Hi, we need a steered drive wheel unit for the guided vehicles that we supply to a rental firm: one module that carries, drives, steers and brakes a wheel. Their vehicles move to a new warehouse every few months, get shoved and badly loaded, and are looked after by whoever is on shift. We expect about 600 units a year. Price it in the middle of the market: it has to last, but nobody pays for a premium label.

Each unit carries 1,000 kg on a 220 mm wheel, the same size as the vehicle's other wheels, and pulls the load that it carries. It must take a sideways shove at the floor of three tenths of that load. I want 1.1 m/s on the flat, and a restart on a 5 % ramp up to 10 m long. If the power fails it must hold there, and someone must be able to free it by hand. It should steer at least 100 degrees each way, do a quarter turn in 1.5 s even when standing, and know its angle at switch-on without a homing run. Aim for 20,000 running hours in dust and on damp floors. A tyre change must not open the gears, and two people must be able to lift the unit, so stay under 50 kg.

The chassis is fixed: a flat face 275 mm above the floor with eight M10 bolts on a 220 mm circle. Nothing may stand above that face except cables, which go up a 120 mm duct with 700 mm of free run. Everything that turns must stay inside a 550 mm circle, leads included. You have 48 V and 1,150 W of rated motor power, 750 W of it for driving, plus 24 V for small items. The motor drives stay in the vehicle: 18 A for driving (54 A peak) and 10 A for steering (12 A peak).

The designer's answer:

## What the wheel has to do

- Weight: 1,000 kg is 9,810 N. The side shove is 2,940 N at the floor.
- Ramp restart: 490 N slope + 196 N rolling (2 %) + 200 N to accelerate at 0.2 m/s² = 886 N, or 97 Nm at the wheel. Steady climbing takes 75 Nm.
- Steering at a standstill: friction 0.7 at a mean arm of 25 mm gives 0.7 × 9,810 × 0.025 = 172 Nm.

## Fitting a drive into 55 mm of height

The tyre's top is at 220 mm and the chassis at 275 mm. The steering bearing and the plate that carries everything share those 55 mm.

| Choice | Option | Result |
|---|---|---|
| Traction | Upright motor over the wheel, bevel gears | The motor alone is 97 mm long. Out. |
| | Gearless motor in the wheel | A 140 × 50 mm rotor at 15 kPa shear gives 23 Nm, 69 Nm at three times current. The ramp needs 97. Out. |
| | Motor along the axle, its nose in the wheel, gears on the other side | Fits. **Chosen.** |
| Steering bearing | Central stem, two bearings 30 mm apart | The shove's 2,940 × 0.2625 = 772 Nm puts 26 kN on each and blocks the cables. Out. |
| | Ball slewing ring with an open centre | **Chosen.** |
| Brake | On the wheel | Needs 28 times the torque. Out. |
| | On the motor-speed shaft | 8 Nm is enough. **Chosen.** |

The ring has 48 balls of 8 mm on a 180 mm circle. The worst ball takes 9,810/48 + 4 × 772/(0.18 × 48) = 562 N axially and 4 × 2,940/48 = 245 N radially, or about 1.1 kN at 45°. Such a ball dents its groove at about 60 N/mm² × 8² = 3.8 kN.

## Traction: 28:1 on one centre distance

A 750 W servo motor gives 2.4 Nm at 3,000 rpm. The speed target allows at most 31:1, and the ramp needs at least 16:1 at peak torque. I take 28:1, near the top, to keep ramp current low.

One internal stage of 11:77 teeth gives only 7:1, so a 21:84 stage goes before it. Both work at 66 mm between centres, so the input shaft lies on the wheel's axis. The wheel gets 2.4 × 28 × 0.86 = 58 Nm rated and 174 Nm peak. An Oldham coupling takes up misalignment between motor and gearbox.

The brake dropping is the worst gear load: 8 × 28 = 224 Nm. It puts 3.1 kN on the last pinion, whose overhang makes 4.6 kN at the needle bearing behind it (static rating 22 kN).

## A wheel made of rings round a fixed axle

A solid steel wheel body of 190 × 70 mm would weigh 15.6 kg, nearly a third of the allowance. So the wheel is a set of rings on two 16019 bearings round a hollow axle, with the coupling inside.

The bearings' middles are 18 mm apart. The more loaded one takes 9.81 × 12/18 = 6.5 kN, which gives (45/6.5)³ million turns, about 50,000 h at 107 rpm. The shove adds 323 Nm/18 mm = 18 kN, so the static margin falls to 41/24.5 = 1.7.

Ten M6 screws at about 10.8 kN each hold the axle to the housing. The joint opens at roughly 2,000 Nm, against 578 Nm from load and shove together.

Rim and tread bolt on outside the sealed gears with eight M6. A ground pilot carries the weight; the screws hold against torque and side shove.

## Steering: 200:1

A 400 W servo, a 50:1 planetary reducer and a 22-tooth pinion on the ring's 88 teeth give 90°/s and 1.27 × 200 × 0.85 = 216 Nm. The reducer's shaft sees 54 Nm and 1.7 kN sideways, so I specify 60 Nm and 3 kN on tapered rollers. The 12 A drive limit holds the peak to 65 Nm.

A second 22-tooth gear turns an absolute encoder. Over 240° of steering it makes 2.7 turns, so the encoder is a multi-turn one. Two cams open limit switches at 114°, which leaves 6° to stop.

## Pieces and processes at 600 a year

This volume suits batch machining and a sand casting.

| Pieces | Material | Process |
|---|---|---|
| Slewing rings | 42CrMo4 | Turned from tube; raceways hardened and ground |
| Filling plug | 42CrMo4 | Turned, hardened, ground |
| Plate | S355 | Laser cut; seats milled in one set-up |
| Housing | Cast steel | Sand cast: 1° draft, 3 mm stock, one core; shaft bearing seats bored in one set-up |
| Hollow hub, wheel hub, spacer, brake flange, covers | C45 | Turned; bearing seats ground |
| Internal gear | 42CrMo4 | Turned, broached right through, teeth hardened |
| Gear shafts, first gear | 16MnCr5 | Turned, hobbed, case hardened |
| Steering pinion | 42CrMo4 | Turned, hobbed, teeth hardened |
| Rim / tread | S355 / rubber | Turned / cured on the rim |
| Cams / bracket | S235 / DC01 | Laser cut / also folded |
| Gaskets | NBR | Laser cut |
| Sensor cup, spindle, gear | 6061-T6, stainless 303, acetal | Turned; the gear hobbed |

Motors, reducer, brake, encoder, switches, wheel and shaft bearings, seals and coupling are bought.

## Eight cables through a turning ring

The cables twist in the free 700 mm, 171° per metre at full lock. A clamp under the plate's window grips each one and slants it away from the tyre. Each then screws into its own socket, so a damaged vehicle cable is changed alone.

## Assembly and service

Gear shafts go into the housing first, then the wheel, brake and motor. Plate, slewing ring, steering gearmotor, sensor and switches follow.

For a tyre change, unplug the vehicle's cables (the traction power cable at its drive, as its plug doesn't pass between window and tyre), open their clamp, lower the unit from the vehicle, free the traction motor's leads, tie the other leads aside, remove the steering pinion, drop the gearmotor and draw eight screws. The ring is greased from below, through the plate.

## Check against the brief

| Target | Verdict |
|---|---|
| 1,000 kg and side shove | Bearings and axle joint hold as worked; casting and plate to be load tested; rubber tread not shown to carry it (see weak spots) |
| 1.1 m/s | Met: 1.23 m/s |
| Ramp restart | Torque met: 1,580 N against 886 N. A 10 m climb exceeds the rated 58 Nm; heating to be tested |
| Hold, free by hand | Hold met: 2,036 N against 490 N. Freeing by hand missed: the lever must be held while pushing, with an arm under the moving vehicle beside the tyre. Before any unit ships, it must be workable from outside the vehicle, which the model doesn't have. A pull cable up the duct is the likely way. Still to be worked out: its path through the plate's window, where eight cables side by side already take 52 of the 56 mm; its 17 mm stroke at the knob, at every steering angle; the lever's sure return; and the handle's place on the vehicle. Hand force to be tested |
| 100° each way | Met: 114° |
| Quarter turn in 1.5 s | 1.0 s at full speed; loaded start to be tested |
| Angle at switch-on | Met: the absolute encoder covers all 2.7 turns |
| 20,000 h | Not shown. Wheel bearings about 50,000 h under the weight alone, but a steady 0.4 kN from the side cuts that to 20,000 h; real side loads and the 0.05 mm preload must be worked in. Gears and tread to be tested |
| Dust, damp | Gearbox, wheel bearings and ring raceway sealed, steering teeth open; to be tested |
| Tyre change | Gearbox stays shut: met, but the unit must come off the vehicle and the steering gearmotor out of the way |
| Under 50 kg | Met on estimate: 42 kg |
| Chassis face | Met: 275 mm up, eight M10 on 220 mm; highest turning point 1 mm below it |
| Cable duct, 700 mm run | Met: 124 mm bore under the duct; cable life in twist to be tested |
| 550 mm circle | Met: about 480 mm over the switch leads |
| 48 V, 1,150 W, drive currents | Met: 750 + 400 W, 18 and 10 A rated; brake, switches and angle sensor on 24 V |
| Mid-market price | Not costed; suppliers' quotes still to be gathered |

Weak spots: there is no hard steering stop, and a switch pushed past 126° closes again. A fixed stop just beyond 120° must be added, or a shove can wind up the cables. With the power off, no brake holds the steering angle: the servo needs a holding brake, unless the buyer accepts a wheel that can swivel when shoved. The reducer works at 54 of its 60 Nm, and short peaks of 65 Nm exceed that rating; its maker must allow them, or the drive's limit comes down to 11 A (59 Nm). The rubber carries 169 N per mm of its 58 mm flat width, so heat and flat spots are the first endurance test. Solid rubber wheels of this size are usually rated well below 1,000 kg, so the tread must change to polyurethane, or to a compound rated for this load, before release.

design.py (build123d, millimetres) builds the pieces and their assembly, and ends with product, the parts list, where each made piece names the folder of its shop programs. Its other words: bodies: what moves as one, the first standing still; joins: how the copies of a body hold; joints: a tree, each at 0 in the pose drawn; stops: copies that meet at the end of a range; couples: gears, screws, belts and cables; followers: pushed along until they touch; cables: drawn only; order: each copy with the way it comes from, and how far; show: about six seconds of the product at work; stands: false if it is held, hung or bolted down; mounted: what a wall, door or bench holds; part_of: the larger machine; in_place: wound, tied or threaded where it sits; carries: the load of its use; yearly: how many are made in a year; spec: the ratings, loads, sizes and flows of such a product; drives: what moves each axis; tools: tool points with their payload; unit: two parts of one bought reducer or screw; tolerances: datums, sizes and fits that matter, by piece. Part 1 of 4:

FILE: design.py
"""Steering drive wheel for a guided vehicle: 220 mm wheel, 1,000 kg, 750 W through 28:1, steered through 200:1."""

from math import acos, asin, atan2, cos, degrees, hypot, pi, radians, sin, sqrt, tan

from build123d import *


# A profile lists the (radius, z) corners of a turned piece; a third number is that corner's chamfer.
# Pieces on the wheel's axis have z along it, from the middle of the tread toward the brake, and y upward.


def polar(radius, angle, centre=(0, 0)):
    return (centre[0] + radius * cos(radians(angle)), centre[1] + radius * sin(radians(angle)))


def bolt_circle(diameter, count, start=0, centre=(0, 0)):
    return [polar(diameter / 2, start + k * 360 / count, centre) for k in range(count)]


def tip_radius(gear):
    return gear["module"] * (gear["teeth"] / 2 + 1 + gear["shift"])


# ---- Standards
PITCH = {3: 0.5, 4: 0.7, 5: 0.8, 6: 1, 8: 1.25, 10: 1.5}  # ISO 261
CORE = {3: 2.5, 4: 3.3, 5: 4.2, 6: 5, 8: 6.8, 10: 8.5}
CLEARANCE = {3: 3.4, 4: 4.5, 5: 5.5, 6: 6.6, 8: 9, 10: 11}  # ISO 273
COUNTERBORE = {4: 8, 5: 10, 6: 11, 8: 14}
CAP_HEAD = {3: (5.5, 2.5), 4: (7, 3), 5: (8.5, 4), 6: (10, 5), 8: (13, 6)}  # ISO 4762: head, key
SUNK_KEY, SUNK_HEAD = {3: 2, 5: 3, 8: 5, 10: 6}, 2.24  # ISO 10642
KEYWAY = {4: (2.5, 1.8), 5: (3, 2.3), 6: (3.5, 2.8)}  # DIN 6885: depth in the shaft, in the hub
THREAD_DEPTH, UNIT_THREAD = {3: 7, 4: 8, 6: 16, 8: 18}, 10  # blind threads in made pieces; in bought units
DOWEL_L, GEAR_DOWEL_L, PLUG_PIN_D, PLUG_PIN_L = 16, 12, 2, 18  # ISO 2338
DOWEL_FLOAT = 0.6  # a dowel that only clocks a piece stands in a slot, so much longer than wide, whose width is held to +-0.02
LOCK_WASHER = (4.4, 7.6, 1.8)  # DIN 25201-4, a wedge-locking pair for M4
SLIP, TIGHT = 0.02, 0.005  # on the radius: pilots and sliding seats; k5 seats of the rings that turn under their load
END_PLAY, HEAD_SINK = 0.3, 0.4  # of the gear shafts; of the countersunk heads under the inner ring
LEAD, EDGE = 0.5, 1  # lead-in chamfers; outer edges

# ---- Main sizes
WHEEL_R, TREAD_HALF = 110, 35
MOUNT_Z, RACE_Z, PLATE_TOP, PLATE_T = 275, 262.5, 247.5, 10
PLATE_Z = PLATE_TOP - PLATE_T
STEER_RANGE, REDUCER_RATIO = 120, 50
WHEEL_TURN = -7

# ---- Gears: steering 88 / 22 x 50 = 200; traction 84 / 21 x 77 / 11 = 28
RING_TEETH = dict(module=3, teeth=88, shift=0, backlash=0.15)
PINION_TEETH = dict(module=3, teeth=22, shift=0, backlash=0.15)
INPUT_TEETH = dict(module=1.25, teeth=21, shift=0.3, backlash=0.08)
FIRST_TEETH = dict(module=1.25, teeth=84, shift=0, backlash=0.08)
COUNTER_TEETH = dict(module=2, teeth=11, shift=0.4, backlash=0.1)
INTERNAL_TEETH = dict(module=2, teeth=77, shift=0.4, backlash=-0.1)  # the sizes of its gaps
PRESSURE_ANGLE, HOB_NOSE = 20, 0.3
STEER_CENTRES = RING_TEETH["module"] * (RING_TEETH["teeth"] + PINION_TEETH["teeth"]) / 2
PINION_ANGLE, SENSOR_ANGLE = -131, 131
PINION_AT, SENSOR_AT = polar(STEER_CENTRES, PINION_ANGLE), polar(STEER_CENTRES, SENSOR_ANGLE)
COUNTER_Y = COUNTER_TEETH["module"] * (INTERNAL_TEETH["teeth"] - COUNTER_TEETH["teeth"]) / 2
COUNTER_AT = (0, COUNTER_Y)

# ---- Bearings and seals (bore, outside, width), and where each begins along the wheel's axis
WHEEL_BEARING, WHEEL_BEARING_Z = (95, 145, 16), (-20, -2)  # 16019, C 45 kN, C0 41 kN
INPUT_BEARING, INPUT_BEARING_Z = (20, 42, 12), (35, 67)  # 6004
COUNTER_BEARING, COUNTER_BEARING_Z = (22, 28, 16), 31  # HK 2216, C0 22 kN against 4.6 kN when the brake drops
COUNTER_RACE, COUNTER_RACE_Z, NEEDLE_PLAY = (17, 22, 16), 32, 0.04  # IR 17 x 22 x 16
COVER_BEARING, COVER_BEARING_Z = (15, 35, 11), 69  # 6202; it locates the countershaft both ways
SHAFT_SEAL, SHAFT_SEAL_Z = (20, 30, 5), (25, 80)  # DIN 3760
WHEEL_SEAL, WHEEL_SEAL_GRIP = (165, 175, 6), 1  # V-ring of profile A as fitted: it is stretched onto the housing, and the rim passes over it
WHEEL_SEAL_SECTION = 4  # this section asks for a fitted width of 6 +-0.8 and a track 12 larger than its seat
SEAL_GRIP, LIP_GRIP = 0.15, 0.5  # by which a seal's rubber case and its lip press, on the radius

# ---- Slewing bearing, z from the plane of the balls
BALL_D, BALLS, RACE_R = 8, 48, 90
ARCH_R, RACE_PLAY = 4.2, 0.02  # pointed-arch raceway, four-point contact
SPACER_D, SPACER_L = 7.4, 3.7
OUTER_TOP, OUTER_BOTTOM, TEETH_TOP = MOUNT_Z - RACE_Z, -10.5, 7.5
OUTER_BORE_R, MOUNT_R = 91.5, 125
INNER_TOP, INNER_BOTTOM, INNER_R, INNER_BORE_R = 11, PLATE_TOP - RACE_Z, 88.5, 62
CHASSIS_HOLES, CHASSIS_DEPTH = bolt_circle(220, 8), 15
RING_SCREWS, RING_SCREW_SINK = bolt_circle(147, 8), 5
RING_DOWEL_ANGLE, DOWEL_DEPTH = 112.5, 7.5
RING_DOWELS = bolt_circle(147, 2, RING_DOWEL_ANGLE)
DOWEL_ROOM = DOWEL_L - DOWEL_DEPTH + EDGE
RING_SEAL_Z, RING_SEAL_W, RING_SEAL_R, RING_SEAL_LIP = (-9, 6), 2, 86.5, 0.6
FILL_D, FILL_ANGLE = 8.5, 180
PLUG_R, PLUG_L, PLUG_PIN_R, PLUG_HOLE, PLUG_RELIEF, PLUG_SLOT = 78.5, 9.5, 82.5, PLUG_PIN_D + 0.1, 0.4, (1.5, 1)
NIPPLE_R, NIPPLE_ANGLES, NIPPLE_THREAD, NIPPLE_ACCESS_D = 80, (124, -124), 7, 16  # DIN 71412 A M6, greased from below through the plate
NIPPLES, GREASE_RISER, GREASE_INLET_D = [polar(NIPPLE_R, angle) for angle in NIPPLE_ANGLES], (3, 17), 2  # riser: diameter, length
OUTER_RING_PROFILE = [(OUTER_BORE_R, OUTER_BOTTOM, LEAD), (tip_radius(RING_TEETH), OUTER_BOTTOM, EDGE), (tip_radius(RING_TEETH), TEETH_TOP, 1.5),
                      (MOUNT_R, TEETH_TOP), (MOUNT_R, OUTER_TOP, LEAD), (OUTER_BORE_R, OUTER_TOP, LEAD)]
INNER_RING_PROFILE = [(INNER_BORE_R, INNER_BOTTOM, EDGE), (INNER_R, INNER_BOTTOM, LEAD), (INNER_R, INNER_TOP, LEAD), (INNER_BORE_R, INNER_TOP, LEAD)]
PLUG_PROFILE = [(0, 0), (FILL_D / 2 - SLIP, 0, LEAD), (FILL_D / 2 - SLIP, PLUG_L), (0, PLUG_L)]

# ---- Limit switches (EN 50047 hole spacing), x outward from the body's front; cams, x from the steering axis
SWITCH_ANGLE, SWITCH_R, SWITCH_SIZE = 160, 160, (47, 30, 16)
SWITCH_HOLES, SWITCH_SINK = [(7, -10), (7, 10)], 4.2
SWITCH_COLLAR, SWITCH_NOSE = (3, 19, 14), (13, 8)  # length, width, height; diameter, length
GLAND_X, GLAND_L, GLAND_D = 40.5, 10.5, (12.5, 8)
SWITCH_CORNER, ELBOW_D, ELBOW_R, ELBOW_L = 3, 6.5, 6, 14
PLUNGER_D, PLUNGER_FRONT, PLUNGER_BACK, PLUNGER_COLLAR, PLUNGER_TRAVEL = 10.5, -19, 2, (12, 2), 4
ROLLER_X, ROLLER_D, ROLLER_W, ROLLER_PIN = -17, 11.6, 3.6, 3
CAM_ANGLE = SWITCH_ANGLE - STEER_RANGE
CAM_T, CAM_BACK, CAM_FOOT, CAM_CREST = 3, 113, (126, 33), (140, 10.5)
CAM_HOLES = [(119, -20), (119, 20)]
CAM_ACCESS, CAM_ACCESS_D = polar(hypot(*CAM_HOLES[0]), -60), 9  # steered under each cam screw in turn

# ---- Plate, z from its underside
PLATE_R, LOBE_R, EAR_R, EAR_AT = 160, 45, 33, (-165, 67)
NOTCH_X, NOTCH_R = -144, 17
SHELF_T, SHELF_X, SHELF_ANGLE, SHELF_R = 5.5, -121, 30, 9
WINDOW_AT, WINDOW, WINDOW_R = (-31, 0), (29, 56), 4
HOOD_SCREWS = [(x, y) for x in (-17, 25.5) for y in (-51, 51)]
WALL_SCREWS, PLATE_DOWELS = [(76, -57.5), (76, 57.5)], [(40, -59), (40, 59)]
PLATE_DOWEL_ANGLE = 90  # of the line through both dowels
CLIP_HOLES, SADDLE_HOLES = [(x, y) for y in (139, -139) for x in (35, -35)], [(-137, -12.5), (-137, 12.5)]
REDUCER_PILOT, REDUCER_PCD, REDUCER_SINK = 40, 52, 5.5  # output face of a 60 mm planetary reducer
CUP_PCD, CUP_TURN, CUP_SINK = 67, SENSOR_ANGLE + 45, 6.3
SENSOR_PILOT, SENSOR_PCD = 25, 47
SLOT_MIDDLE, SLOT_SPAN, SLOT_W, SLOT_DEPTH = 142, 60, 6.6, 6

# ---- Steering gearmotor: reducer z from its output face, motor z from its flange
FRAME, FRAME_CORNER = 60, 3.5
BARREL_L, ADAPTER_L, ADAPTER_SLOPE = 67.5, 29, 35
BARREL_PINS, BARREL_PIN_D = (-20, -60), 5
REDUCER_L = BARREL_L + ADAPTER_L
REDUCER_SHAFT_D, REDUCER_COLLAR_D, REDUCER_PILOT_L, REDUCER_COLLAR_L = 16, 20, 3, 4
REDUCER_ROOM = (48, -64, -26)  # diameter, from, to
CLAMP_HOLE_Z, CLAMP_HOLE_D, CLAMP_SCREW_X = -82, 7.5, 12
CLAMP_D, CLAMP_Z, CLAMP_SEAT, REDUCER_NECK_D, SUN_D, SUN_END = 36, (-91, -73), 4, 20, 10, -46
STEER_PILOT, STEER_PCD, STEER_SHAFT = (50, 3), 70, (14, 30)  # flange of a 60 mm servo motor
STEER_FLANGE_T, STEER_CASE_END, STEER_END = 5.5, -56, -70.5
STEER_FLUTE_R, STEER_GROOVE = 5, (17, 3, 0.6)  # groove: from the middle, wide, deep
STEER_STATOR, STEER_STATOR_Z, STEER_BEARING = (29, 52, 36), -46, (14, 26, 7)
STEER_ENCODER = (8, 36, 9)
POWER_BLOCK, POWER_BLOCK_TOP, POWER_BLOCK_Z, POWER_BLOCK_H = (42, 33), (34, 25), -38, (5, 11)
SIGNAL_BLOCK, SIGNAL_BLOCK_W = [(0, STEER_CASE_END), (5, STEER_CASE_END), (11, STEER_END + 2), (9, STEER_END), (0, STEER_END)], 27
PINION_L, PINION_W, PINION_HUB_R, PINION_KEY = 28.5, 16, 15, (5, 25, 1.5)  # a key: wide, long, where it begins
PINION_Z = PLATE_Z + REDUCER_COLLAR_L
REDUCER_SHAFT_END, SHAFT_THREAD = REDUCER_COLLAR_L + PINION_L - LEAD, 14
PINION_PROFILE = [(REDUCER_SHAFT_D / 2, 0, LEAD), (PINION_HUB_R, 0, LEAD), (PINION_HUB_R, PINION_L - PINION_W), (tip_radius(PINION_TEETH), PINION_L - PINION_W, EDGE),
                  (tip_radius(PINION_TEETH), PINION_L, 1.5), (REDUCER_SHAFT_D / 2, PINION_L, LEAD)]
CAP_R, CAP_T = 19.5, 4
CAP_PROFILE = [(CLEARANCE[5] / 2, 0), (CAP_R, 0, LEAD), (CAP_R, CAP_T, LEAD), (CLEARANCE[5] / 2, CAP_T, (5 * SUNK_HEAD - CLEARANCE[5]) / 2)]

# ---- Angle sensor and cup, z from the plate's underside; spindle and gear, z from their lower ends
CUP_R, CUP_L, CUP_BORE_R, CUP_FLOOR, CUP_HOLE_R = 40, 35, 27.5, 4, 5
SENSOR_D, SENSOR_L, SENSOR_PILOT_L, SENSOR_SHAFT, SENSOR_FLAT = 53, 29, 3, (6, 15.5), 0.5
SENSOR_GLAND = (9, 73)
SPINDLE_Z, SPINDLE_HUB_R, SPINDLE_HUB_L, SPINDLE_D, SPINDLE_L = 241.5, 11.5, 14.5, 12, 30.5
SPINDLE_BORE_L, SPINDLE_SCREW_Z, SPINDLE_KEY = 12.5, 9, (4, 8, 17)
SENSOR_GEAR_L, SENSOR_GEAR_W, SENSOR_GEAR_HUB_R = 11.5, 8, 11.5
SPINDLE_GROOVE = (11.5, SPINDLE_HUB_L + SENSOR_GEAR_L, 1.1)  # DIN 471. A groove: diameter, where it begins, wide
CUP_PROFILE = [(CUP_HOLE_R, -CUP_L), (CUP_R, -CUP_L, LEAD), (CUP_R, 0, LEAD), (CUP_BORE_R, 0, LEAD), (CUP_BORE_R, CUP_FLOOR - CUP_L), (CUP_HOLE_R, CUP_FLOOR - CUP_L)]
SPINDLE_PROFILE = [(0, 0), (SPINDLE_HUB_R, 0, LEAD), (SPINDLE_HUB_R, SPINDLE_HUB_L, LEAD), (SPINDLE_D / 2 - SLIP, SPINDLE_HUB_L),
                   (SPINDLE_D / 2 - SLIP, SPINDLE_L, LEAD), (0, SPINDLE_L)]
SENSOR_GEAR_PROFILE = [(SPINDLE_D / 2, 0, LEAD), (SENSOR_GEAR_HUB_R, 0, LEAD), (SENSOR_GEAR_HUB_R, SENSOR_GEAR_L - SENSOR_GEAR_W),
                       (tip_radius(PINION_TEETH), SENSOR_GEAR_L - SENSOR_GEAR_W, LEAD), (tip_radius(PINION_TEETH), SENSOR_GEAR_L, EDGE), (SPINDLE_D / 2, SENSOR_GEAR_L)]

# ---- Gear housing
HOUSING_TOP = PLATE_Z - WHEEL_R
SPIGOT_Z, HUB_Z, SHIELD_Z, LIP_Z, BACK_Z, PAD_Z, FACE_Z = 21, 26, 30, 34.5, 37.5, 41, 83
SPIGOT_R, HUB_SEAT_R, SHIELD_R, CONE_R, PAD_R, NECK_R, BELLY_R = 35, 51.5, 88.5, 62, 50, 35.5, 70.5
TOP_HALF, RIDGE_HALF, RIDGE_Y, FACE_HALF = 66, 80.5, (76, 82), 67.5
DRAFT, POCKET_DRAFT, CAST_STOCK, SPOT_FACE = 1, 2, 3, (12, 1.6)  # walls and pockets lean for the sand
HOOD_END, HOOD_ARCH_R, HOOD_EDGE_Y, HOOD_NOTCH = -30, 117, 94, (-15, 31)  # notch: its floor, half its width
ROOM_Z, ROOM_HALF, ROOM_CORNER = (47, 67), 57, 5  # the first-stage gear's room
TOP_GASKET_T, COVER_GASKET_T, GASKET_SQUEEZE, GASKET_LEDGE, GASKET_PLAY = 2, 0.5, 0.2, 3.5, 0.3
GASKET_AT, GASKET_RECESS = (sum(ROOM_Z) / 2, 0), TOP_GASKET_T * (1 - GASKET_SQUEEZE)
POCKETS = [(29, 44.5), (50, 59.5), (65, 74.5), (80, 89.5), (95, 105)]  # from, to; ribs stand between them
POCKET_X, POCKET_DEPTH, POCKET_CORNER = (17, 46), 9, 2
COVER_R, COVER_T, COVER_HOLE, PINION_HOLE, SHAFT_HOLE = 34.5, 3, 31, 25, 28.5
COVER_PCD, COVER_Z = 60.5, FACE_Z + COVER_GASKET_T * (1 - GASKET_SQUEEZE)
COUNTER_SEAT_D = COUNTER_BEARING[1] - 4 * TIGHT  # N6: the drawn cup comes oversize, and its fit alone holds it
COUNTER_SEAT_BAND = [-0.004, 0.009]  # the limits of 28 N6, from that size
HUB_SCREW_R, HUB_BOLT_R, HUB_BOLT_PITCH = 42.5, 41.5, 36
HUB_SCREWS = [polar(HUB_SCREW_R, angle) for angle in (0, 180, -75)]
HUB_BOLTS = [polar(HUB_BOLT_R, k * HUB_BOLT_PITCH) for k in (1, 2, 3, 4, 6, 7, 9)]  # with the three screws, ten all round
HUB_DOWEL_ANGLE, HUB_BOLT_SINK, HUB_THREAD = 6.5 * HUB_BOLT_PITCH, 6.3, 11.5
HUB_DOWEL = polar(HUB_BOLT_R, HUB_DOWEL_ANGLE)
FLANGE_SCREWS, FLANGE_SINK = bolt_circle(52, 4, 45), 4.5
GREASE_AT, GREASE_PITCH, GREASE_PLUG_L = (0, 116), 1, 8  # DIN 906 taper plug
GREASE_WAYS, GREASE_WAY_D = [(-42, 48), (42, 48)], 8  # from the first stage's room to the final stage's
COVER_BEARING_END = COVER_BEARING_Z + COVER_BEARING[2]
COVER_SPIGOT_Z, COVER_RELIEF_R = COVER_BEARING_END + END_PLAY, 14
COVER_PROFILE = [(0, COVER_Z), (COVER_RELIEF_R, COVER_Z), (COVER_RELIEF_R, COVER_SPIGOT_Z), (COVER_BEARING[1] / 2 - SLIP, COVER_SPIGOT_Z, LEAD),
                 (COVER_BEARING[1] / 2 - SLIP, COVER_Z), (COVER_R, COVER_Z), (COVER_R, COVER_Z + COVER_T, 0.3), (0, COVER_Z + COVER_T)]

# ---- Wheel
RIM_R, RIM_BORE_R, RIM_WEB_Z, RIM_WEB_R, TREAD_EDGE = 95, 90, (-25, -20), 75.5, 6
RIM_SCREWS = bolt_circle(168, 8)
RIM_SEAT_R = RIM_BORE_R - 2 * TIGHT  # a close, ground pilot: it carries the wheel's load, and the rim's screws only the torque
BOND_GROOVE, BOND_GROOVE_Z = (188, 6), (-16, 17)  # they key the tread to the rim, away from its web and the hub's edge: diameter, width; where each begins
GEAR_PCD, GEAR_SCREW_SINK, GEAR_DOWEL_ANGLE = 170, 5, 11.25  # the dowel stands midway between a rim screw and a gear screw
GEAR_SCREWS, GEAR_DOWEL = bolt_circle(GEAR_PCD, 8, 22.5), polar(GEAR_PCD / 2, GEAR_DOWEL_ANGLE)
INTERNAL_Z, INTERNAL_TIP_R, INTERNAL_THREAD = (14.5, LIP_Z - WHEEL_SEAL[2]), 76.1, 8.5
SKIRT_Z, SKIRT_R, INTERNAL_R = 3, 81, RIM_BORE_R - 0.2  # the gear's soft skirt, which centres it and takes its screws
INTERNAL_ROOT_R = tip_radius(INTERNAL_TEETH) + INTERNAL_TEETH["module"] / 4
INTERNAL_FILLET = HOB_NOSE * INTERNAL_TEETH["module"]  # at the roots of its teeth
MOTOR_Z, HUB_FLANGE_R, HUB_FLANGE_T, HUB_SHOULDER_R = -27, 75, 6, 50.5
BEARINGS_END, RIB_R, RIB_Z = WHEEL_BEARING_Z[1] + WHEEL_BEARING[2], 69, (WHEEL_BEARING_Z[0] + WHEEL_BEARING[2], WHEEL_BEARING_Z[1])
WHEEL_SEAT_R, JOURNAL_R = WHEEL_BEARING[1] / 2 - 3 * TIGHT, WHEEL_BEARING[0] / 2 - TIGHT  # N6, as the outer rings turn under the load; h5
WHEEL_SEAT_BAND = [-0.015, 0.01]  # the limits of 145 N6, from that size
RIM_PROFILE = [(RIM_BORE_R, -TREAD_HALF, LEAD), (RIM_R, -TREAD_HALF), (RIM_R, TREAD_HALF), (RIM_BORE_R, TREAD_HALF, LEAD),
               (RIM_BORE_R, RIM_WEB_Z[1]), (RIM_WEB_R, RIM_WEB_Z[1]), (RIM_WEB_R, RIM_WEB_Z[0], LEAD), (RIM_BORE_R, RIM_WEB_Z[0])]
WHEEL_HUB_PROFILE = [(WHEEL_SEAT_R, RIM_WEB_Z[1], LEAD), (RIM_SEAT_R, RIM_WEB_Z[1], EDGE), (RIM_SEAT_R, SKIRT_Z, LEAD), (SKIRT_R - SLIP, SKIRT_Z),
                     (SKIRT_R - SLIP, BEARINGS_END, LEAD), (WHEEL_SEAT_R, BEARINGS_END, LEAD), (WHEEL_SEAT_R, RIB_Z[1]), (RIB_R, RIB_Z[1]), (RIB_R, RIB_Z[0]), (WHEEL_SEAT_R, RIB_Z[0])]
INTERNAL_PROFILE = [(SKIRT_R, SKIRT_Z, LEAD), (INTERNAL_R, SKIRT_Z, LEAD), (INTERNAL_R, INTERNAL_Z[1], LEAD), (INTERNAL_TIP_R, INTERNAL_Z[1], LEAD),
                    (INTERNAL_TIP_R, INTERNAL_Z[0]), (SKIRT_R, INTERNAL_Z[0])]
HUB_PROFILE = [(SPIGOT_R, MOTOR_Z, LEAD), (HUB_FLANGE_R, MOTOR_Z, LEAD), (HUB_FLANGE_R, MOTOR_Z + HUB_FLANGE_T, LEAD), (HUB_SHOULDER_R, MOTOR_Z + HUB_FLANGE_T),
               (HUB_SHOULDER_R, WHEEL_BEARING_Z[0]), (JOURNAL_R, WHEEL_BEARING_Z[0]), (JOURNAL_R, HUB_Z, LEAD), (SPIGOT_R, HUB_Z, LEAD)]
SPACER_BORE_R = WHEEL_BEARING[0] / 2 + 0.1
SPACER_PROFILE = [(SPACER_BORE_R, BEARINGS_END, 0.3), (HUB_SEAT_R, BEARINGS_END, 0.3), (HUB_SEAT_R, HUB_Z, 0.3), (SPACER_BORE_R, HUB_Z, 0.3)]

# ---- Shafts and first-stage gear
MOTOR_SHAFT_D, COUPLING_D, COUPLING_HUB_L, COUPLING_DISC_T = 19, 38, 15, 10  # Oldham coupling, its middle on z = 0
COUPLING_TENON, COUPLING_SCREW_X = (8, 4.5), 14  # tenon: wide, high
INPUT_START, MOTOR_SHAFT_END, COUPLING_END = COUPLING_DISC_T / 2, -COUPLING_DISC_T / 2, COUPLING_DISC_T / 2 + COUPLING_HUB_L
MOTOR_KEY, INPUT_KEY, BRAKE_KEY, COUNTER_KEY = (6, 14, -COUPLING_END), (6, 14, 6), (5, 16, 88), (5, 16, 49.5)
INPUT_PINION_Z, INPUT_COLLAR_R, BRAKE_SHAFT_D, BRAKE_HUB_Z, INPUT_END = (50, 64), 11.7, 15, (87, 105), 108.5
INPUT_GROOVE = (14.3, BRAKE_HUB_Z[1], 1.1)  # DIN 471
INPUT_SEAT_R, INPUT_SHOULDER = INPUT_BEARING[0] / 2 + TIGHT, INPUT_BEARING_Z[0] + INPUT_BEARING[2]
COUPLING_SEAT_R, BRAKE_SEAT_R = MOTOR_SHAFT_D / 2 - TIGHT, BRAKE_SHAFT_D / 2 - TIGHT
INPUT_PROFILE = [(0, INPUT_START), (COUPLING_SEAT_R, INPUT_START, LEAD), (COUPLING_SEAT_R, COUPLING_END), (INPUT_SEAT_R, COUPLING_END + 1),
                 (INPUT_SEAT_R, INPUT_SHOULDER), (INPUT_COLLAR_R, INPUT_SHOULDER), (INPUT_COLLAR_R, INPUT_PINION_Z[0]), (tip_radius(INPUT_TEETH), INPUT_PINION_Z[0], LEAD),
                 (tip_radius(INPUT_TEETH), INPUT_PINION_Z[1], LEAD), (INPUT_COLLAR_R, INPUT_PINION_Z[1]), (INPUT_COLLAR_R, INPUT_BEARING_Z[1]), (INPUT_SEAT_R, INPUT_BEARING_Z[1]),
                 (INPUT_SEAT_R, BRAKE_HUB_Z[0], EDGE), (BRAKE_SEAT_R, BRAKE_HUB_Z[0]), (BRAKE_SEAT_R, INPUT_END, LEAD), (0, INPUT_END)]
COUNTER_PINION_Z, COUNTER_SHOULDER_R, COUNTER_END = (15, 29), 10.4, 82.7
FIRST_HUB_Z, FIRST_HUB_R, FIRST_Z = (COUNTER_RACE_Z + COUNTER_RACE[2], 66), 16, (51, 63)
FIRST_BORE, FIRST_SEAT_END, SUPPORT_RING = 16, 60, (15, 21, 1.5)  # DIN 988
COUNTER_GROOVE = (14.3, COVER_BEARING_END, 1.1)  # DIN 471
COUNTER_SEAT_R, FIRST_SEAT_R, COUNTER_END_R = (diameter / 2 + TIGHT for diameter in (COUNTER_RACE[0], FIRST_BORE, COVER_BEARING[0]))
COUNTER_PROFILE = [(0, COUNTER_PINION_Z[0]), (tip_radius(COUNTER_TEETH), COUNTER_PINION_Z[0], LEAD), (tip_radius(COUNTER_TEETH), COUNTER_PINION_Z[1]),
                   (COUNTER_SHOULDER_R, COUNTER_BEARING_Z), (COUNTER_SHOULDER_R, COUNTER_RACE_Z), (COUNTER_SEAT_R, COUNTER_RACE_Z), (COUNTER_SEAT_R, FIRST_HUB_Z[0] - EDGE),
                   (FIRST_SEAT_R, FIRST_HUB_Z[0]), (FIRST_SEAT_R, FIRST_SEAT_END), (COUNTER_END_R, FIRST_SEAT_END + EDGE), (COUNTER_END_R, COUNTER_END, LEAD), (0, COUNTER_END)]
FIRST_BORE_R = FIRST_SEAT_R - 0.01
FIRST_PROFILE = [(FIRST_BORE_R, FIRST_HUB_Z[0], LEAD), (12, FIRST_HUB_Z[0]), (FIRST_HUB_R, FIRST_Z[0]), (tip_radius(FIRST_TEETH), FIRST_Z[0], LEAD),
                 (tip_radius(FIRST_TEETH), FIRST_Z[1], LEAD), (FIRST_HUB_R, FIRST_Z[1]), (14, FIRST_HUB_Z[1]), (FIRST_BORE_R, FIRST_HUB_Z[1], LEAD)]

# ---- Brake (8 Nm frame: 3 x M5 on 90), x toward its handle. Its coil is live, as when the wheel runs: the armature stands off the disc
BRAKE_TURN, BRAKE_R, BRAKE_PCD = 150, 51, 90
FLANGE_Z, FLANGE_NECK_R, FLANGE_START = (88, 94), 31, INPUT_BEARING_Z[1] + INPUT_BEARING[2] + END_PLAY
FLANGE_SEAL_END = SHAFT_SEAL_Z[1] + SHAFT_SEAL[2]
FLANGE_PROFILE = [(SHAFT_SEAL[1] / 2, FLANGE_START, LEAD), (INPUT_BEARING[1] / 2 - SLIP, FLANGE_START, LEAD), (INPUT_BEARING[1] / 2 - SLIP, FACE_Z), (FLANGE_NECK_R, FACE_Z, LEAD),
                  (FLANGE_NECK_R, FLANGE_Z[0]), (BRAKE_R, FLANGE_Z[0], LEAD), (BRAKE_R, FLANGE_Z[1], LEAD), (13.5, FLANGE_Z[1], LEAD), (13.5, FLANGE_SEAL_END), (SHAFT_SEAL[1] / 2, FLANGE_SEAL_END)]
LINING_D, DISC_T, ARMATURE_T, AIR_GAP, BRAKE_HEX = (62, 78), 7, 4, 0.2, 22
DISC_Z, ARMATURE_Z = FLANGE_Z[1] + AIR_GAP / 2, FLANGE_Z[1] + DISC_T + AIR_GAP
MAGNET_Z, MAGNET_BORE = (ARMATURE_Z + ARMATURE_T, 129), 27
COIL, BRAKE_SPRING, BRAKE_SPRINGS, BRAKE_SLEEVE_D = (52, 76, 16), (4.4, 6.4, 14), bolt_circle(40, 6), 9
BRAKE_NOTCH_Z, BRAKE_NOTCH_W, BRAKE_NOTCH_FLARE, BRAKE_WASHER = 125, 12, 35, (5.3, 10, 1)
BRAKE_LEAD_ANGLE, BRAKE_LEAD_Z, BRAKE_LEAD_FLAT = 151, 118, (50, 12)  # flat: from the axis, long
ADJUSTER, ADJUSTER_SPIGOT_L, ADJUSTER_NOTCH = (22, 61, 4), 8, (4, 7)
BAND_T, BAND_END, BAND_BEAD = 1.6, 106.5, 2
FLAT_Y, FLAT_Z, PIVOT_Z, PIVOT_D, RELEASE_RANGE = 44, 107, 118, 5, 10
YOKE_BLOCK, YOKE_ROD, YOKE_KNEE, YOKE_TOP, YOKE_BEND = (14, 7.5, 19.8), 7, (47, 125), (60.5, 125), 14  # knee and top: x, z
HANDLE_D, HANDLE_BOSS, KNOB_X, KNOB_D = 8, (14, 11), (88, 112), (9.5, 15)

# ---- Traction motor
MOTOR_HALF, MOTOR_FLAT, MOTOR_CORE_R, MOTOR_PLATE_Z = 49.5, 24.5, 48, (-86, -81)
MOTOR_NOTCH_AT, MOTOR_NOTCH_R, MOTOR_GROOVES, MOTOR_GROOVE = 44, 10.5, (-22, -19, 19, 22), 1.4
TIE_SCREWS = bolt_circle(107, 4, 32.5)
MOTOR_PILOT_L, MOTOR_BEARING, MOTOR_STATOR, MOTOR_STATOR_Z = 3, (19, 37, 9), (51, 88, 42), -76
ENCODER_CAP_R, ENCODER_CAP_END, ENCODER_FLANGE, ENCODER_STEP, CAP_WALL = 30, -123.5, (37, 5), (33.5, 7.5), 2  # flange and step: radius, height
ENCODER_SCREWS, ENCODER_SCREW_HEAD = bolt_circle(67, 4, 45), 6
TURRET, TURRET_LID, TUNNEL = (27, 38), (25, 25, 3), (11, 17)
MOTOR_ENCODER = (8, 46, 22)
TERMINAL_BOX, TERMINAL_WINDOW = (62, 46, 10.5), (21, 6, 38.5)
POWER_LEAD_D, POWER_LEAD_Z = 9, -52

# ---- Sockets, their bracket, the loom's clamp and the clips, z from the plate's underside
# A socket: its thread and pitch, its nut's flats and height, its length before the bracket, its back's diameter and length, its axis below the plate
SIGNAL_SOCKET = dict(thread=8, pitch=1, flats=10, nut=2.5, front=11, back=(10, 14), depth=10.5)  # M8, IEC 61076-2-104
STEER_SOCKET = dict(thread=12, pitch=1, flats=15, nut=3, front=15, back=(15, 16), depth=14)  # M12 K, IEC 61076-2-111
DRIVE_SOCKET = dict(thread=23, pitch=1, flats=27, nut=4, front=22, back=(26, 18), depth=19)  # M23 power
SIGNAL_PITCH, STEER_SOCKET_Y, DRIVE_SOCKET_Y, SOCKET_PLAY, SOCKET_FLAT = 14, -63, 68, 0.3, 0.5
SIGNAL_Y = [k * SIGNAL_PITCH for k in (-3, -2, -1, 1, 2, 3)]
SOCKETS = [(SIGNAL_SOCKET, y) for y in SIGNAL_Y] + [(STEER_SOCKET, STEER_SOCKET_Y), (DRIVE_SOCKET, DRIVE_SOCKET_Y)]
BRACKET_X, BRACKET_T, BRACKET_Y, BRACKET_DEPTH, BRACKET_FOOT, BRACKET_GAP = -100, 1.5, (-74, 83), 34, 18, (14, 7)  # gap for the switches' leads: wide, deep
BRACKET_ARCH_R, BRACKET_SCREWS = WHEEL_R + LEAD, [(-89, -51), (-89, 51)]  # the tyre comes off under the arch
LOOM_X, LOOM_CABLES, LOOM_WEB = -39, (5, 5, 5, POWER_LEAD_D, 6, 5, 5, 5), 1
LOOM_SLANT = 30  # the clamp leads the cables away from the tyre
LOOM_CLAMP_X, LOOM_CLAMP_W, LOOM_CLAMP_H, LOOM_SCREWS = (-56, -32), 88, 10, [(-50, -39), (-50, 39)]
CLIP_OFFSET, CLIP_W, CLIP_T, CLIP_BORE = 9, 9, 1.5, 4.8
SADDLE_ROOM, SADDLE_BASE_T = (10.4, 4.8), 4  # the base holds the switches' leads clear of the plate's cut edge
SADDLE_X, SADDLE_L = SADDLE_HOLES[0][0], 2 * SADDLE_HOLES[1][1] + CLIP_W


# ---------------------------------------------------------------- Sketches and features that pieces share

UP, DOWN = (Align.CENTER, Align.CENTER, Align.MIN), (Align.CENTER, Align.CENTER, Align.MAX)


def turned_by(points, angle, shift=0):
    """Points moved out along x, then turned about the origin."""
    return [polar(hypot(x + shift, y), angle + degrees(atan2(y, x + shift))) for x, y in points]


CAM_SCREWS = [p for side in (1, -1) for p in turned_by(CAM_HOLES, side * CAM_ANGLE)]
SWITCH_SCREWS = [p for side in (1, -1) for p in turned_by(SWITCH_HOLES, side * SWITCH_ANGLE, SWITCH_R)]


def above(points, z):
    """Places on a face that looks along +z."""
    return [Location((x, y, z)) for x, y in points]


def below(points, z):
    """Places on a face that looks along -z."""
    return [Location((x, y, z), (180, 0, 0)) for x, y in points]


def on_top(points):
    """Places on the housing's top face, from the plate's x and y."""
    return [Location((y, HOUSING_TOP, x), (-90, 0, 0)) for x, y in points]


def corners(profile):
    """A profile with its chamfers cut."""
    points = []
    for before, (r, z, *size), after in zip(profile[-1:] + profile, profile, profile[1:] + profile[:1]):
        if not size:
            points.append((r, z))
            continue
        for other in (before, after):
            share = size[0] / hypot(other[0] - r, other[1] - z)
            points.append((r + (other[0] - r) * share, z + (other[1] - z) * share))
    return points


def section(profile):
    with BuildSketch(Plane.XZ) as half:
        with BuildLine():
            Polyline(corners(profile), close=True)
        make_face()
    return half.sketch


def rod(diameter, start, end, mode=Mode.ADD, at=(0, 0)):
    with Locations((*at, min(start, end))):
        Cylinder(diameter / 2, abs(end - start), align=UP, mode=mode)


def band(inside, outside, start, width):
    return section([(inside / 2, start), (outside / 2, start), (outside / 2, start + width), (inside / 2, start + width)])


def groove(size, mouth):
    """A ring groove, open toward the diameter of its mouth."""
    diameter, start, width = size
    revolve(band(diameter, mouth, start, width), Axis.Z, mode=Mode.SUBTRACT)


def holes(places, diameter, depth):
    with Locations(*places):
        Cylinder(diameter / 2, depth, align=DOWN, mode=Mode.SUBTRACT)


def tapped(places, size, depth):
    """Blind threads, drilled two pitches deeper."""
    holes(places, size, depth)
    holes(places, CORE[size], depth + 2 * PITCH[size])


def reamed(places, size, depth):
    """Blind H7 holes, drilled a little deeper."""
    holes(places, size, depth)
    holes(places, size - 0.2, depth + 0.6)


def dowel_slot(at, angle, size, start, end):
    """Its flanks fit a dowel; its length, which lies at that angle, takes up the scatter of the dowel's place."""
    with BuildSketch(Plane.XY.offset(start)) as slot:
        with Locations(at):
            SlotCenterToCenter(DOWEL_FLOAT, size + 2 * SLIP, rotation=angle)
    extrude(slot.sketch, end - start, mode=Mode.SUBTRACT)


def counterbored(places, size, sink, depth):
    holes(places, CLEARANCE[size], depth)
    holes(places, COUNTERBORE[size], sink)


def countersunk(places, size, depth, sink=0):
    mouth = size * SUNK_HEAD / 2 + sink
    holes(places, CLEARANCE[size], depth)
    with Locations(*places):
        Cone(0, mouth, mouth, align=DOWN, mode=Mode.SUBTRACT)


def keyseat(diameter, key):
    """The seat of a DIN 6885 A key, on the shaft's +x side."""
    width, length, start = key
    floor = Plane((diameter / 2 - KEYWAY[width][0], 0, start + length / 2), x_dir=(0, 0, 1), z_dir=(1, 0, 0))
    with BuildSketch(floor) as seat:
        SlotOverall(length, width)
    extrude(seat.sketch, width, mode=Mode.SUBTRACT)


def keyway(diameter, width, start, end):
    """A DIN 6885 keyway through a hub, on its +x side."""
    with Locations((0, 0, start)):
        Box(diameter / 2 + KEYWAY[width][1], width, end - start, align=(Align.MIN, Align.CENTER, Align.MIN), mode=Mode.SUBTRACT)


def hexagon(flats, z):
    with BuildSketch(Plane.XY.offset(z)) as shape:
        RegularPolygon(flats / 2, 6, major_radius=False)
    return shape.sketch


def flank(gear, tip, nose):
    """(radius, angle from the tooth's middle) up one flank: the root that a rack with that nose radius generates, then the involute."""
    module, pressure = gear["module"], radians(PRESSURE_ANGLE)
    pitch_r, half = module * gear["teeth"] / 2, (module * (pi / 2 + 2 * gear["shift"] * tan(pressure)) - gear["backlash"]) / 2
    base, depth = pitch_r * cos(pressure), module * (1.25 - gear["shift"]) - nose
    points = []
    for normal in (pi / 2, pi / 4, pressure):
        x, y = depth / tan(normal) + nose * cos(normal), pitch_r - depth - nose * sin(normal)
        points.append((hypot(x, y), degrees((depth / tan(normal) + half + depth * tan(pressure) + nose / cos(pressure)) / pitch_r - atan2(x, y))))
    for r in [points[-1][0] + (tip - points[-1][0]) * share for share in (0.12, 0.33, 0.65, 1)]:
        points.append((r, degrees(half / pitch_r + tan(pressure) - pressure - tan(acos(base / r)) + acos(base / r))))
    return points


def gear_outline(gear, tip, rounding=0):
    """Involute teeth out to that radius, the first on +x, with the corners of their tips rounded so much."""
    side, step = flank(gear, tip, HOB_NOSE * gear["module"]), 360 / gear["teeth"]
    (root, foot), (_, top) = side[0], side[-1]
    with BuildLine() as tooth:
        for way in (-1, 1):
            for k in range(0, len(side) - 1, 2):
                ThreePointArc([polar(r, way * angle) for r, angle in side[k:k + 3]])
        land = Line(polar(tip, -top), polar(tip, top))
        Line(polar(root, foot), polar(root, step - foot))
        if rounding:
            fillet(land.vertices(), rounding)
    return Face(Wire([edge.rotate(Axis.Z, k * step) for k in range(gear["teeth"]) for edge in tooth.edges()]))


def teeth(gear, profile):
    """Cuts the teeth in a blank of that profile."""
    ends = [corner[1] for corner in profile]
    outline = Pos(Z=min(ends) - EDGE) * gear_outline(gear, tip_radius(gear) + 0.2)
    extrude(outline, max(ends) - min(ends) + 2 * EDGE, dir=(0, 0, 1), mode=Mode.INTERSECT)


def meshed(driver, turn, follower, direction):
    """How far a gear is turned to mesh with a driver from which it lies in that direction."""
    return direction + 180 + (180 + (direction - turn) * driver["teeth"]) / follower["teeth"]


ARCH_OFFSET = (ARCH_R - BALL_D / 2 - RACE_PLAY) / sqrt(2)


def raceway():
    with BuildSketch(Plane.XZ) as arch:
        for k, centre in enumerate(bolt_circle(2 * sqrt(2) * ARCH_OFFSET, 4, 45, (RACE_R, 0))):
            with Locations(centre):
                Circle(ARCH_R, mode=Mode.INTERSECT if k else Mode.ADD)
    return arch.sketch


# ---------------------------------------------------------------- Made pieces: steering


def make_outer_ring():
    with BuildPart() as ring:
        revolve(section(OUTER_RING_PROFILE), Axis.Z)
        revolve(raceway(), Axis.Z, mode=Mode.SUBTRACT)
        tapped(above(CHASSIS_HOLES, OUTER_TOP), 10, CHASSIS_DEPTH)
        tapped(below(CAM_SCREWS, OUTER_BOTTOM), 3, THREAD_DEPTH[3])
        teeth(RING_TEETH, OUTER_RING_PROFILE)
    return ring.part


def make_inner_ring():
    with BuildPart() as ring:
        revolve(section(INNER_RING_PROFILE), Axis.Z)
        revolve(raceway(), Axis.Z, mode=Mode.SUBTRACT)
        for z in RING_SEAL_Z:
            groove((2 * RING_SEAL_R, z, RING_SEAL_W), 2 * RACE_R)
        counterbored(above(RING_SCREWS, INNER_TOP), 8, RING_SCREW_SINK, INNER_TOP - INNER_BOTTOM)
        reamed(below(RING_DOWELS[:1], INNER_BOTTOM), 6, DOWEL_ROOM)
        dowel_slot(RING_DOWELS[1], RING_DOWEL_ANGLE, 6, INNER_BOTTOM, INNER_BOTTOM + DOWEL_ROOM)
        holes([Rot(Z=FILL_ANGLE) * Location((RACE_R, 0, 0), (0, 90, 0))], FILL_D, RACE_R / 2)
        holes(below([polar(PLUG_PIN_R, FILL_ANGLE)], INNER_BOTTOM), PLUG_PIN_D, -INNER_BOTTOM)
        tapped(below(NIPPLES, INNER_BOTTOM), 6, NIPPLE_THREAD)
        holes(below(NIPPLES, INNER_BOTTOM), *GREASE_RISER)
        holes([Rot(Z=angle) * Location((RACE_R, 0, 0), (0, 90, 0)) for angle in NIPPLE_ANGLES], GREASE_INLET_D, RACE_R - NIPPLE_R)
    return ring.part


def make_filling_plug():
    """Closes the hole that the balls went in by; its groove lies just behind the raceway, and a driver in its slot clocks it."""
    with BuildPart() as plug:
        revolve(section(PLUG_PROFILE), Axis.Z)
        with Locations((0, 0, RACE_R - PLUG_RELIEF - PLUG_R)):
            Cylinder(BALL_D / 2, 2 * FILL_D, rotation=(90, 0, 0), mode=Mode.SUBTRACT)
        with Locations((0, 0, PLUG_PIN_R - PLUG_R)):
            Cylinder(PLUG_HOLE / 2, 2 * FILL_D, rotation=(0, 90, 0), mode=Mode.SUBTRACT)
        Box(FILL_D, *PLUG_SLOT, align=UP, mode=Mode.SUBTRACT)
    return plug.part


def make_cam():
    half = [(CAM_BACK, CAM_FOOT[1]), CAM_FOOT, CAM_CREST]
    with BuildPart() as cam:
        with BuildSketch() as outline:
            Polygon([(x - CAM_BACK, -y) for x, y in half] + [(x - CAM_BACK, y) for x, y in half[::-1]], align=None)
            fillet(outline.vertices(), EDGE)
        extrude(amount=CAM_T)
        countersunk(below(turned_by(CAM_HOLES, 0, -CAM_BACK), 0), 3, CAM_T)
    return cam.part


def plate_outline():
    """A disc, two lobes and two ears, joined by tangents, with a notch between the ears."""
    def tangent(a, ra, b, rb):
        return degrees(atan2(b[1] - a[1], b[0] - a[0]) - acos((ra - rb) / hypot(b[0] - a[0], b[1] - a[1]))) % 360

    first, second = tangent((0, 0), PLATE_R, SENSOR_AT, LOBE_R), tangent(SENSOR_AT, LOBE_R, EAR_AT, EAR_R)
    notch_y = EAR_AT[1] - EAR_R
    with BuildSketch() as outline:
        with BuildLine():
            disc = CenterArc((0, 0), PLATE_R, 0, first)
            lobe = CenterArc(SENSOR_AT, LOBE_R, first, second - first)
            ear = CenterArc(EAR_AT, EAR_R, second, 270 - second)
            Line(disc @ 1, lobe @ 0)
            Line(lobe @ 1, ear @ 0)
            FilletPolyline(ear @ 1, (NOTCH_X, notch_y), (NOTCH_X, 0), radius=NOTCH_R)
            mirror(about=Plane.XZ)
        make_face()
        with Locations(WINDOW_AT):
            RectangleRounded(*WINDOW, WINDOW_R, mode=Mode.SUBTRACT)
    return outline.sketch


def shelf_outline():
    """The lowered sector on which the switches lie."""
    far, slope = EAR_AT[0] - EAR_R - SHELF_R, tan(radians(SHELF_ANGLE))
    with BuildSketch(Plane.XY.offset(SHELF_T)) as shelf:
        sector = Polygon((far, far * slope), (SHELF_X, SHELF_X * slope), (SHELF_X, -SHELF_X * slope), (far, -far * slope), align=None)
        fillet(sector.vertices().group_by(Axis.X)[-1], SHELF_R)
    return shelf.sketch

def make_plate():
    with BuildPart() as plate:
        extrude(plate_outline(), PLATE_T, dir=(0, 0, 1))
        extrude(shelf_outline(), PLATE_T, mode=Mode.SUBTRACT)
        holes(above(RING_SCREWS, PLATE_T), 8, PLATE_T)
        reamed(above(RING_DOWELS, PLATE_T), 6, DOWEL_DEPTH)
        holes(above(PLATE_DOWELS[:1], PLATE_T), 6, PLATE_T)
        dowel_slot(PLATE_DOWELS[1], PLATE_DOWEL_ANGLE, 6, 0, PLATE_T)
        holes(above([CAM_ACCESS], PLATE_T), CAM_ACCESS_D, PLATE_T)
        holes(above(NIPPLES, PLATE_T), NIPPLE_ACCESS_D, PLATE_T)
        holes(above(SWITCH_SCREWS + CLIP_HOLES + SADDLE_HOLES + BRACKET_SCREWS + LOOM_SCREWS, PLATE_T), 4, PLATE_T)
        countersunk(above(HOOD_SCREWS, PLATE_T), 10, PLATE_T, HEAD_SINK)
        countersunk(above(WALL_SCREWS, PLATE_T), 8, PLATE_T, HEAD_SINK)
        holes(above([PINION_AT], PLATE_T), REDUCER_PILOT, PLATE_T)
        counterbored(above(bolt_circle(REDUCER_PCD, 4, 0, PINION_AT), PLATE_T), 5, REDUCER_SINK, PLATE_T)
        holes(above([SENSOR_AT], PLATE_T), SENSOR_PILOT, PLATE_T)
        counterbored(above(bolt_circle(CUP_PCD, 4, CUP_TURN, SENSOR_AT), PLATE_T), 6, CUP_SINK, PLATE_T)
        for width, depth in ((SLOT_W, SLOT_DEPTH), (CLEARANCE[3], PLATE_T)):
            with BuildSketch(Plane.XY.offset(PLATE_T)):
                for middle in (SLOT_MIDDLE, SLOT_MIDDLE + 180):
                    with BuildLine(mode=Mode.PRIVATE):
                        arc = CenterArc(SENSOR_AT, SENSOR_PCD / 2, middle - SLOT_SPAN / 2, SLOT_SPAN)
                    SlotArc(arc, width)
            extrude(amount=depth, dir=(0, 0, -1), mode=Mode.SUBTRACT)
    return plate.part


def make_steering_pinion():
    with BuildPart() as pinion:
        revolve(section(PINION_PROFILE), Axis.Z)
        keyway(REDUCER_SHAFT_D, PINION_KEY[0], 0, PINION_L)
        teeth(PINION_TEETH, PINION_PROFILE)
    return pinion.part


def make_pinion_cap():
    with BuildPart() as cap:
        revolve(section(CAP_PROFILE), Axis.Z)
    return cap.part


def make_sensor_gear():
    with BuildPart() as gear:
        revolve(section(SENSOR_GEAR_PROFILE), Axis.Z)
        keyway(SPINDLE_D, SPINDLE_KEY[0], 0, SENSOR_GEAR_L)
        teeth(PINION_TEETH, SENSOR_GEAR_PROFILE)
    return gear.part


def make_sensor_spindle():
    with BuildPart() as spindle:
        revolve(section(SPINDLE_PROFILE), Axis.Z)
        groove(SPINDLE_GROOVE, SPINDLE_D)
        reamed(below([(0, 0)], 0), SENSOR_SHAFT[0], SPINDLE_BORE_L)
        keyseat(SPINDLE_D, SPINDLE_KEY)
        holes([Location((SPINDLE_HUB_R, 0, SPINDLE_SCREW_Z), (0, 90, 0))], 4, SPINDLE_HUB_R)
    return spindle.part


def make_sensor_cup():
    with BuildPart() as cup:
        revolve(section(CUP_PROFILE), Axis.Z)
        tapped(above(bolt_circle(CUP_PCD, 4), 0), 6, THREAD_DEPTH[6])
    return cup.part


def socket_outline(socket, play=0):
    """A socket's thread, with the flat on its -y side that keeps it from turning."""
    radius = (socket["thread"] + play) / 2
    with BuildSketch() as outline:
        Circle(radius)
        with Locations((0, SOCKET_FLAT)):
            Rectangle(2 * radius, 2 * radius, mode=Mode.INTERSECT)
    return outline.sketch


def bracket_outline(foot):
    """The bracket's web, x along the plate's y and y upward, with its two feet reaching up to that height."""
    with BuildSketch() as outline:
        with Locations((BRACKET_Y[0], -BRACKET_DEPTH)):
            Rectangle(BRACKET_Y[1] - BRACKET_Y[0], BRACKET_DEPTH + foot, align=Align.MIN)
        with Locations((0, -HOUSING_TOP)):
            Circle(BRACKET_ARCH_R, mode=Mode.SUBTRACT)
        fillet(outline.vertices().group_by(Axis.Y)[0], 2 * EDGE)
        with Locations((0, -BRACKET_GAP[1])):
            RectangleRounded(BRACKET_GAP[0], BRACKET_DEPTH, 2 * EDGE, align=(Align.CENTER, Align.MIN), mode=Mode.SUBTRACT)
        for socket, y in SOCKETS:
            with Locations((y, -socket["depth"])):
                add(socket_outline(socket, SOCKET_PLAY), mode=Mode.SUBTRACT)
    return outline.sketch


def make_socket_bracket():
    """Its web's outer face lies on x = 0, and its feet under the plate."""
    with BuildPart() as bracket:
        with BuildSketch(Plane.XZ) as angle:
            Polygon((0, 0), (0, -BRACKET_DEPTH), (BRACKET_T, -BRACKET_DEPTH), (BRACKET_T, -BRACKET_T), (BRACKET_FOOT, -BRACKET_T), (BRACKET_FOOT, 0), align=None)
            for inset, radius in ((0, 2 * BRACKET_T), (BRACKET_T, BRACKET_T)):
                fillet(angle.vertices().sort_by_distance((inset, -inset))[0], radius)
        extrude(amount=BRACKET_Y[1], both=True)
        extrude(Plane.YZ * bracket_outline(EDGE), BRACKET_FOOT, dir=(1, 0, 0), mode=Mode.INTERSECT)
        holes(above(turned_by(BRACKET_SCREWS, 0, -BRACKET_X), 0), CLEARANCE[4], BRACKET_T)
    return bracket.part


# ---------------------------------------------------------------- Made pieces: traction


def housing_outline(top):
    """The gear case at its parting: a roof that widens to a ridge, and flanks that run onto a round belly."""
    reach = hypot(RIDGE_HALF, RIDGE_Y[0] - COUNTER_Y)
    touch = degrees(asin((RIDGE_Y[0] - COUNTER_Y) / reach) - acos(BELLY_R / reach))
    top_half = TOP_HALF - (top - HOUSING_TOP) * (RIDGE_HALF - TOP_HALF) / (HOUSING_TOP - RIDGE_Y[1])
    half = [polar(BELLY_R, touch, COUNTER_AT), (RIDGE_HALF, RIDGE_Y[0]), (RIDGE_HALF, RIDGE_Y[1]), (top_half, top)]
    with BuildSketch() as outline:
        with BuildLine():
            roof = Polyline(half + [(-x, y) for x, y in half[::-1]])
            ThreePointArc(roof @ 1, (0, COUNTER_Y - BELLY_R), roof @ 0)
        make_face()
    return outline.sketch


def housing_casting(stock):
    """The housing as cast, parted at the back of the gear case, with that much stock on the faces that are machined."""
    face, lean = FACE_Z + stock, tan(radians(DRAFT))
    floor, pocket_lean = FACE_Z - POCKET_DEPTH, tan(radians(POCKET_DRAFT))
    outline = housing_outline(HOUSING_TOP + stock + (BACK_Z - HOOD_END) * lean)
    with BuildPart() as pockets:
        for low, high in POCKETS:
            with BuildSketch(Plane.XY.offset(face)):
                with Locations([(side * sum(POCKET_X) / 2, (low + high) / 2) for side in (1, -1)]):
                    RectangleRounded(POCKET_X[1] - POCKET_X[0], high - low, POCKET_CORNER)
            extrude(amount=floor - face, taper=POCKET_DRAFT)
        with Locations((*COUNTER_AT, floor), (0, 0, floor)):
            Cone(COVER_R + (face - floor) * pocket_lean, COVER_R, face - floor, align=UP, mode=Mode.SUBTRACT)
    with BuildPart() as casting:
        # Hood over the wheel, notched under the plate's window
        with BuildSketch(Plane.XY.offset(BACK_Z)):
            add(outline)
            Circle(HOOD_ARCH_R, mode=Mode.SUBTRACT)
            Rectangle(2 * WHEEL_R, 2 * HOOD_EDGE_Y, mode=Mode.SUBTRACT)
        extrude(amount=HOOD_END - BACK_Z, taper=DRAFT)
        with BuildSketch(Plane.XZ):
            with Locations((0, HOOD_END)):
                Trapezoid(2 * HOOD_NOTCH[1] + 8, HOOD_NOTCH[0] - HOOD_END, 75, align=(Align.CENTER, Align.MIN))
        extrude(amount=-2 * HOUSING_TOP, mode=Mode.SUBTRACT)
        # Gear case, neck round the input shaft, ribs, bevelled ridges
        with BuildSketch(Plane.XY.offset(BACK_Z)):
            add(outline)
        extrude(amount=face - BACK_Z, taper=DRAFT)
        with Locations((0, 0, BACK_Z)):
            Cone(NECK_R, NECK_R - (face - BACK_Z) * lean, face - BACK_Z, align=UP)
        add(pockets.part, mode=Mode.SUBTRACT)
        for side in (1, -1):
            split(bisect_by=Plane((side * FACE_HALF, 0, FACE_Z), z_dir=(side, 0, 1)), keep=Keep.BOTTOM)
        # Shield that closes the wheel, with the hub's seat and spigot
        revolve(section([(0, SPIGOT_Z - stock), (SPIGOT_R + stock, SPIGOT_Z - stock), (SPIGOT_R + stock + EDGE, HUB_Z - stock), (HUB_SEAT_R + stock, HUB_Z - stock),
                         (HUB_SEAT_R + stock + EDGE, SHIELD_Z - stock), (SHIELD_R - LEAD, SHIELD_Z - stock), (SHIELD_R, BACK_Z), (CONE_R, BACK_Z),
                         (PAD_R, PAD_Z + SPOT_FACE[1]), (0, PAD_Z + SPOT_FACE[1])]), Axis.Z)
    return casting.part


def gear_room(top):
    """The cored room of the first-stage gear, open at the top."""
    with BuildPart() as room:
        with BuildSketch(Plane.XY.offset(ROOM_Z[0])):
            with Locations(COUNTER_AT):
                Circle(ROOM_HALF)
                Rectangle(2 * ROOM_HALF, top - COUNTER_Y, align=(Align.CENTER, Align.MIN))
        extrude(amount=ROOM_Z[1] - ROOM_Z[0])
        fillet(room.edges().filter_by(Plane.XY).filter_by_position(Axis.Y, 0, top - 1), ROOM_CORNER)
    return room.part


def gasket_outline(margin):
    """The mouth of the gear room, grown by that margin."""
    with BuildSketch() as outline:
        RectangleRounded(2 * (ROOM_HALF + margin), ROOM_Z[1] - ROOM_Z[0] + 2 * margin, ROOM_CORNER + margin)
    return outline.sketch


def bore(diameter, mouth, floor, at=(0, 0)):
    """A seat with its lead-in."""
    way = 1 if floor > mouth else -1
    profile = [(0, mouth), (diameter / 2 + LEAD, mouth), (diameter / 2, mouth + way * LEAD), (diameter / 2, floor), (0, floor)]
    revolve(Pos(*at) * section(profile), Axis((*at, 0), (0, 0, 1)), mode=Mode.SUBTRACT)


def make_housing():
    casting, room = housing_casting(CAST_STOCK), gear_room(HOUSING_TOP + PLATE_T)
    with BuildPart() as housing:
        add(casting)
        add(room, mode=Mode.SUBTRACT)
        split(bisect_by=Plane.XY.offset(FACE_Z), keep=Keep.BOTTOM)
        split(bisect_by=Plane.XZ.offset(-HOUSING_TOP), keep=Keep.TOP)
        # Wheel side: spigot, the hub's seat and the wheel seal's
        clear, land = SPIGOT_Z - 2 * CAST_STOCK, WHEEL_SEAL[0] / 2
        revolve(section([(0, clear), (0, SPIGOT_Z), (SPIGOT_R - SLIP, SPIGOT_Z, LEAD), (SPIGOT_R - SLIP, HUB_Z), (HUB_SEAT_R, HUB_Z), (HUB_SEAT_R, SHIELD_Z),
                         (land, SHIELD_Z, LEAD), (land, LIP_Z), (RIM_BORE_R, LIP_Z), (RIM_BORE_R, clear)]), Axis.Z, mode=Mode.SUBTRACT)
        bore(SHAFT_SEAL[1], SPIGOT_Z, SHAFT_SEAL_Z[0] + SHAFT_SEAL[2])
        tapped(below(HUB_BOLTS, HUB_Z), 6, HUB_THREAD)
        reamed(below([HUB_DOWEL], HUB_Z), 6, DOWEL_DEPTH)
        holes(below(GREASE_WAYS, SHIELD_Z), GREASE_WAY_D, ROOM_Z[0] - SHIELD_Z)
        # Brake side: the seats of both shafts
        bore(INPUT_BEARING[1], FACE_Z, INPUT_BEARING_Z[0])
        rod(SHAFT_HOLE, SPIGOT_Z, FACE_Z, Mode.SUBTRACT)
        bore(COVER_BEARING[1], FACE_Z, COVER_BEARING_Z, COUNTER_AT)
        rod(COVER_HOLE, ROOM_Z[1], FACE_Z, Mode.SUBTRACT, COUNTER_AT)
        bore(COUNTER_SEAT_D, ROOM_Z[0], COUNTER_BEARING_Z, COUNTER_AT)
        rod(PINION_HOLE, SHIELD_Z, FACE_Z, Mode.SUBTRACT, COUNTER_AT)
        holes(above(HUB_SCREWS, PAD_Z + SPOT_FACE[1]), *SPOT_FACE)
        holes(above(HUB_SCREWS, PAD_Z), CLEARANCE[6], PAD_Z - HUB_Z)
        tapped(above(bolt_circle(COVER_PCD, 6, 30, COUNTER_AT), FACE_Z), 3, THREAD_DEPTH[3])
        tapped(above(FLANGE_SCREWS, FACE_Z), 4, THREAD_DEPTH[4])
        holes(above([GREASE_AT], FACE_Z), 8, FACE_Z - ROOM_Z[1])
        # Top: the plate lies on it metal to metal, round the gasket's recess
        extrude(on_top([GASKET_AT])[0] * gasket_outline(GASKET_LEDGE), -GASKET_RECESS, mode=Mode.SUBTRACT)
        holes(on_top(HOOD_SCREWS), 10, HOUSING_TOP - HOOD_EDGE_Y)
        tapped(on_top(WALL_SCREWS), 8, THREAD_DEPTH[8])
        reamed(on_top(PLATE_DOWELS), 6, DOWEL_DEPTH)
    return housing.part
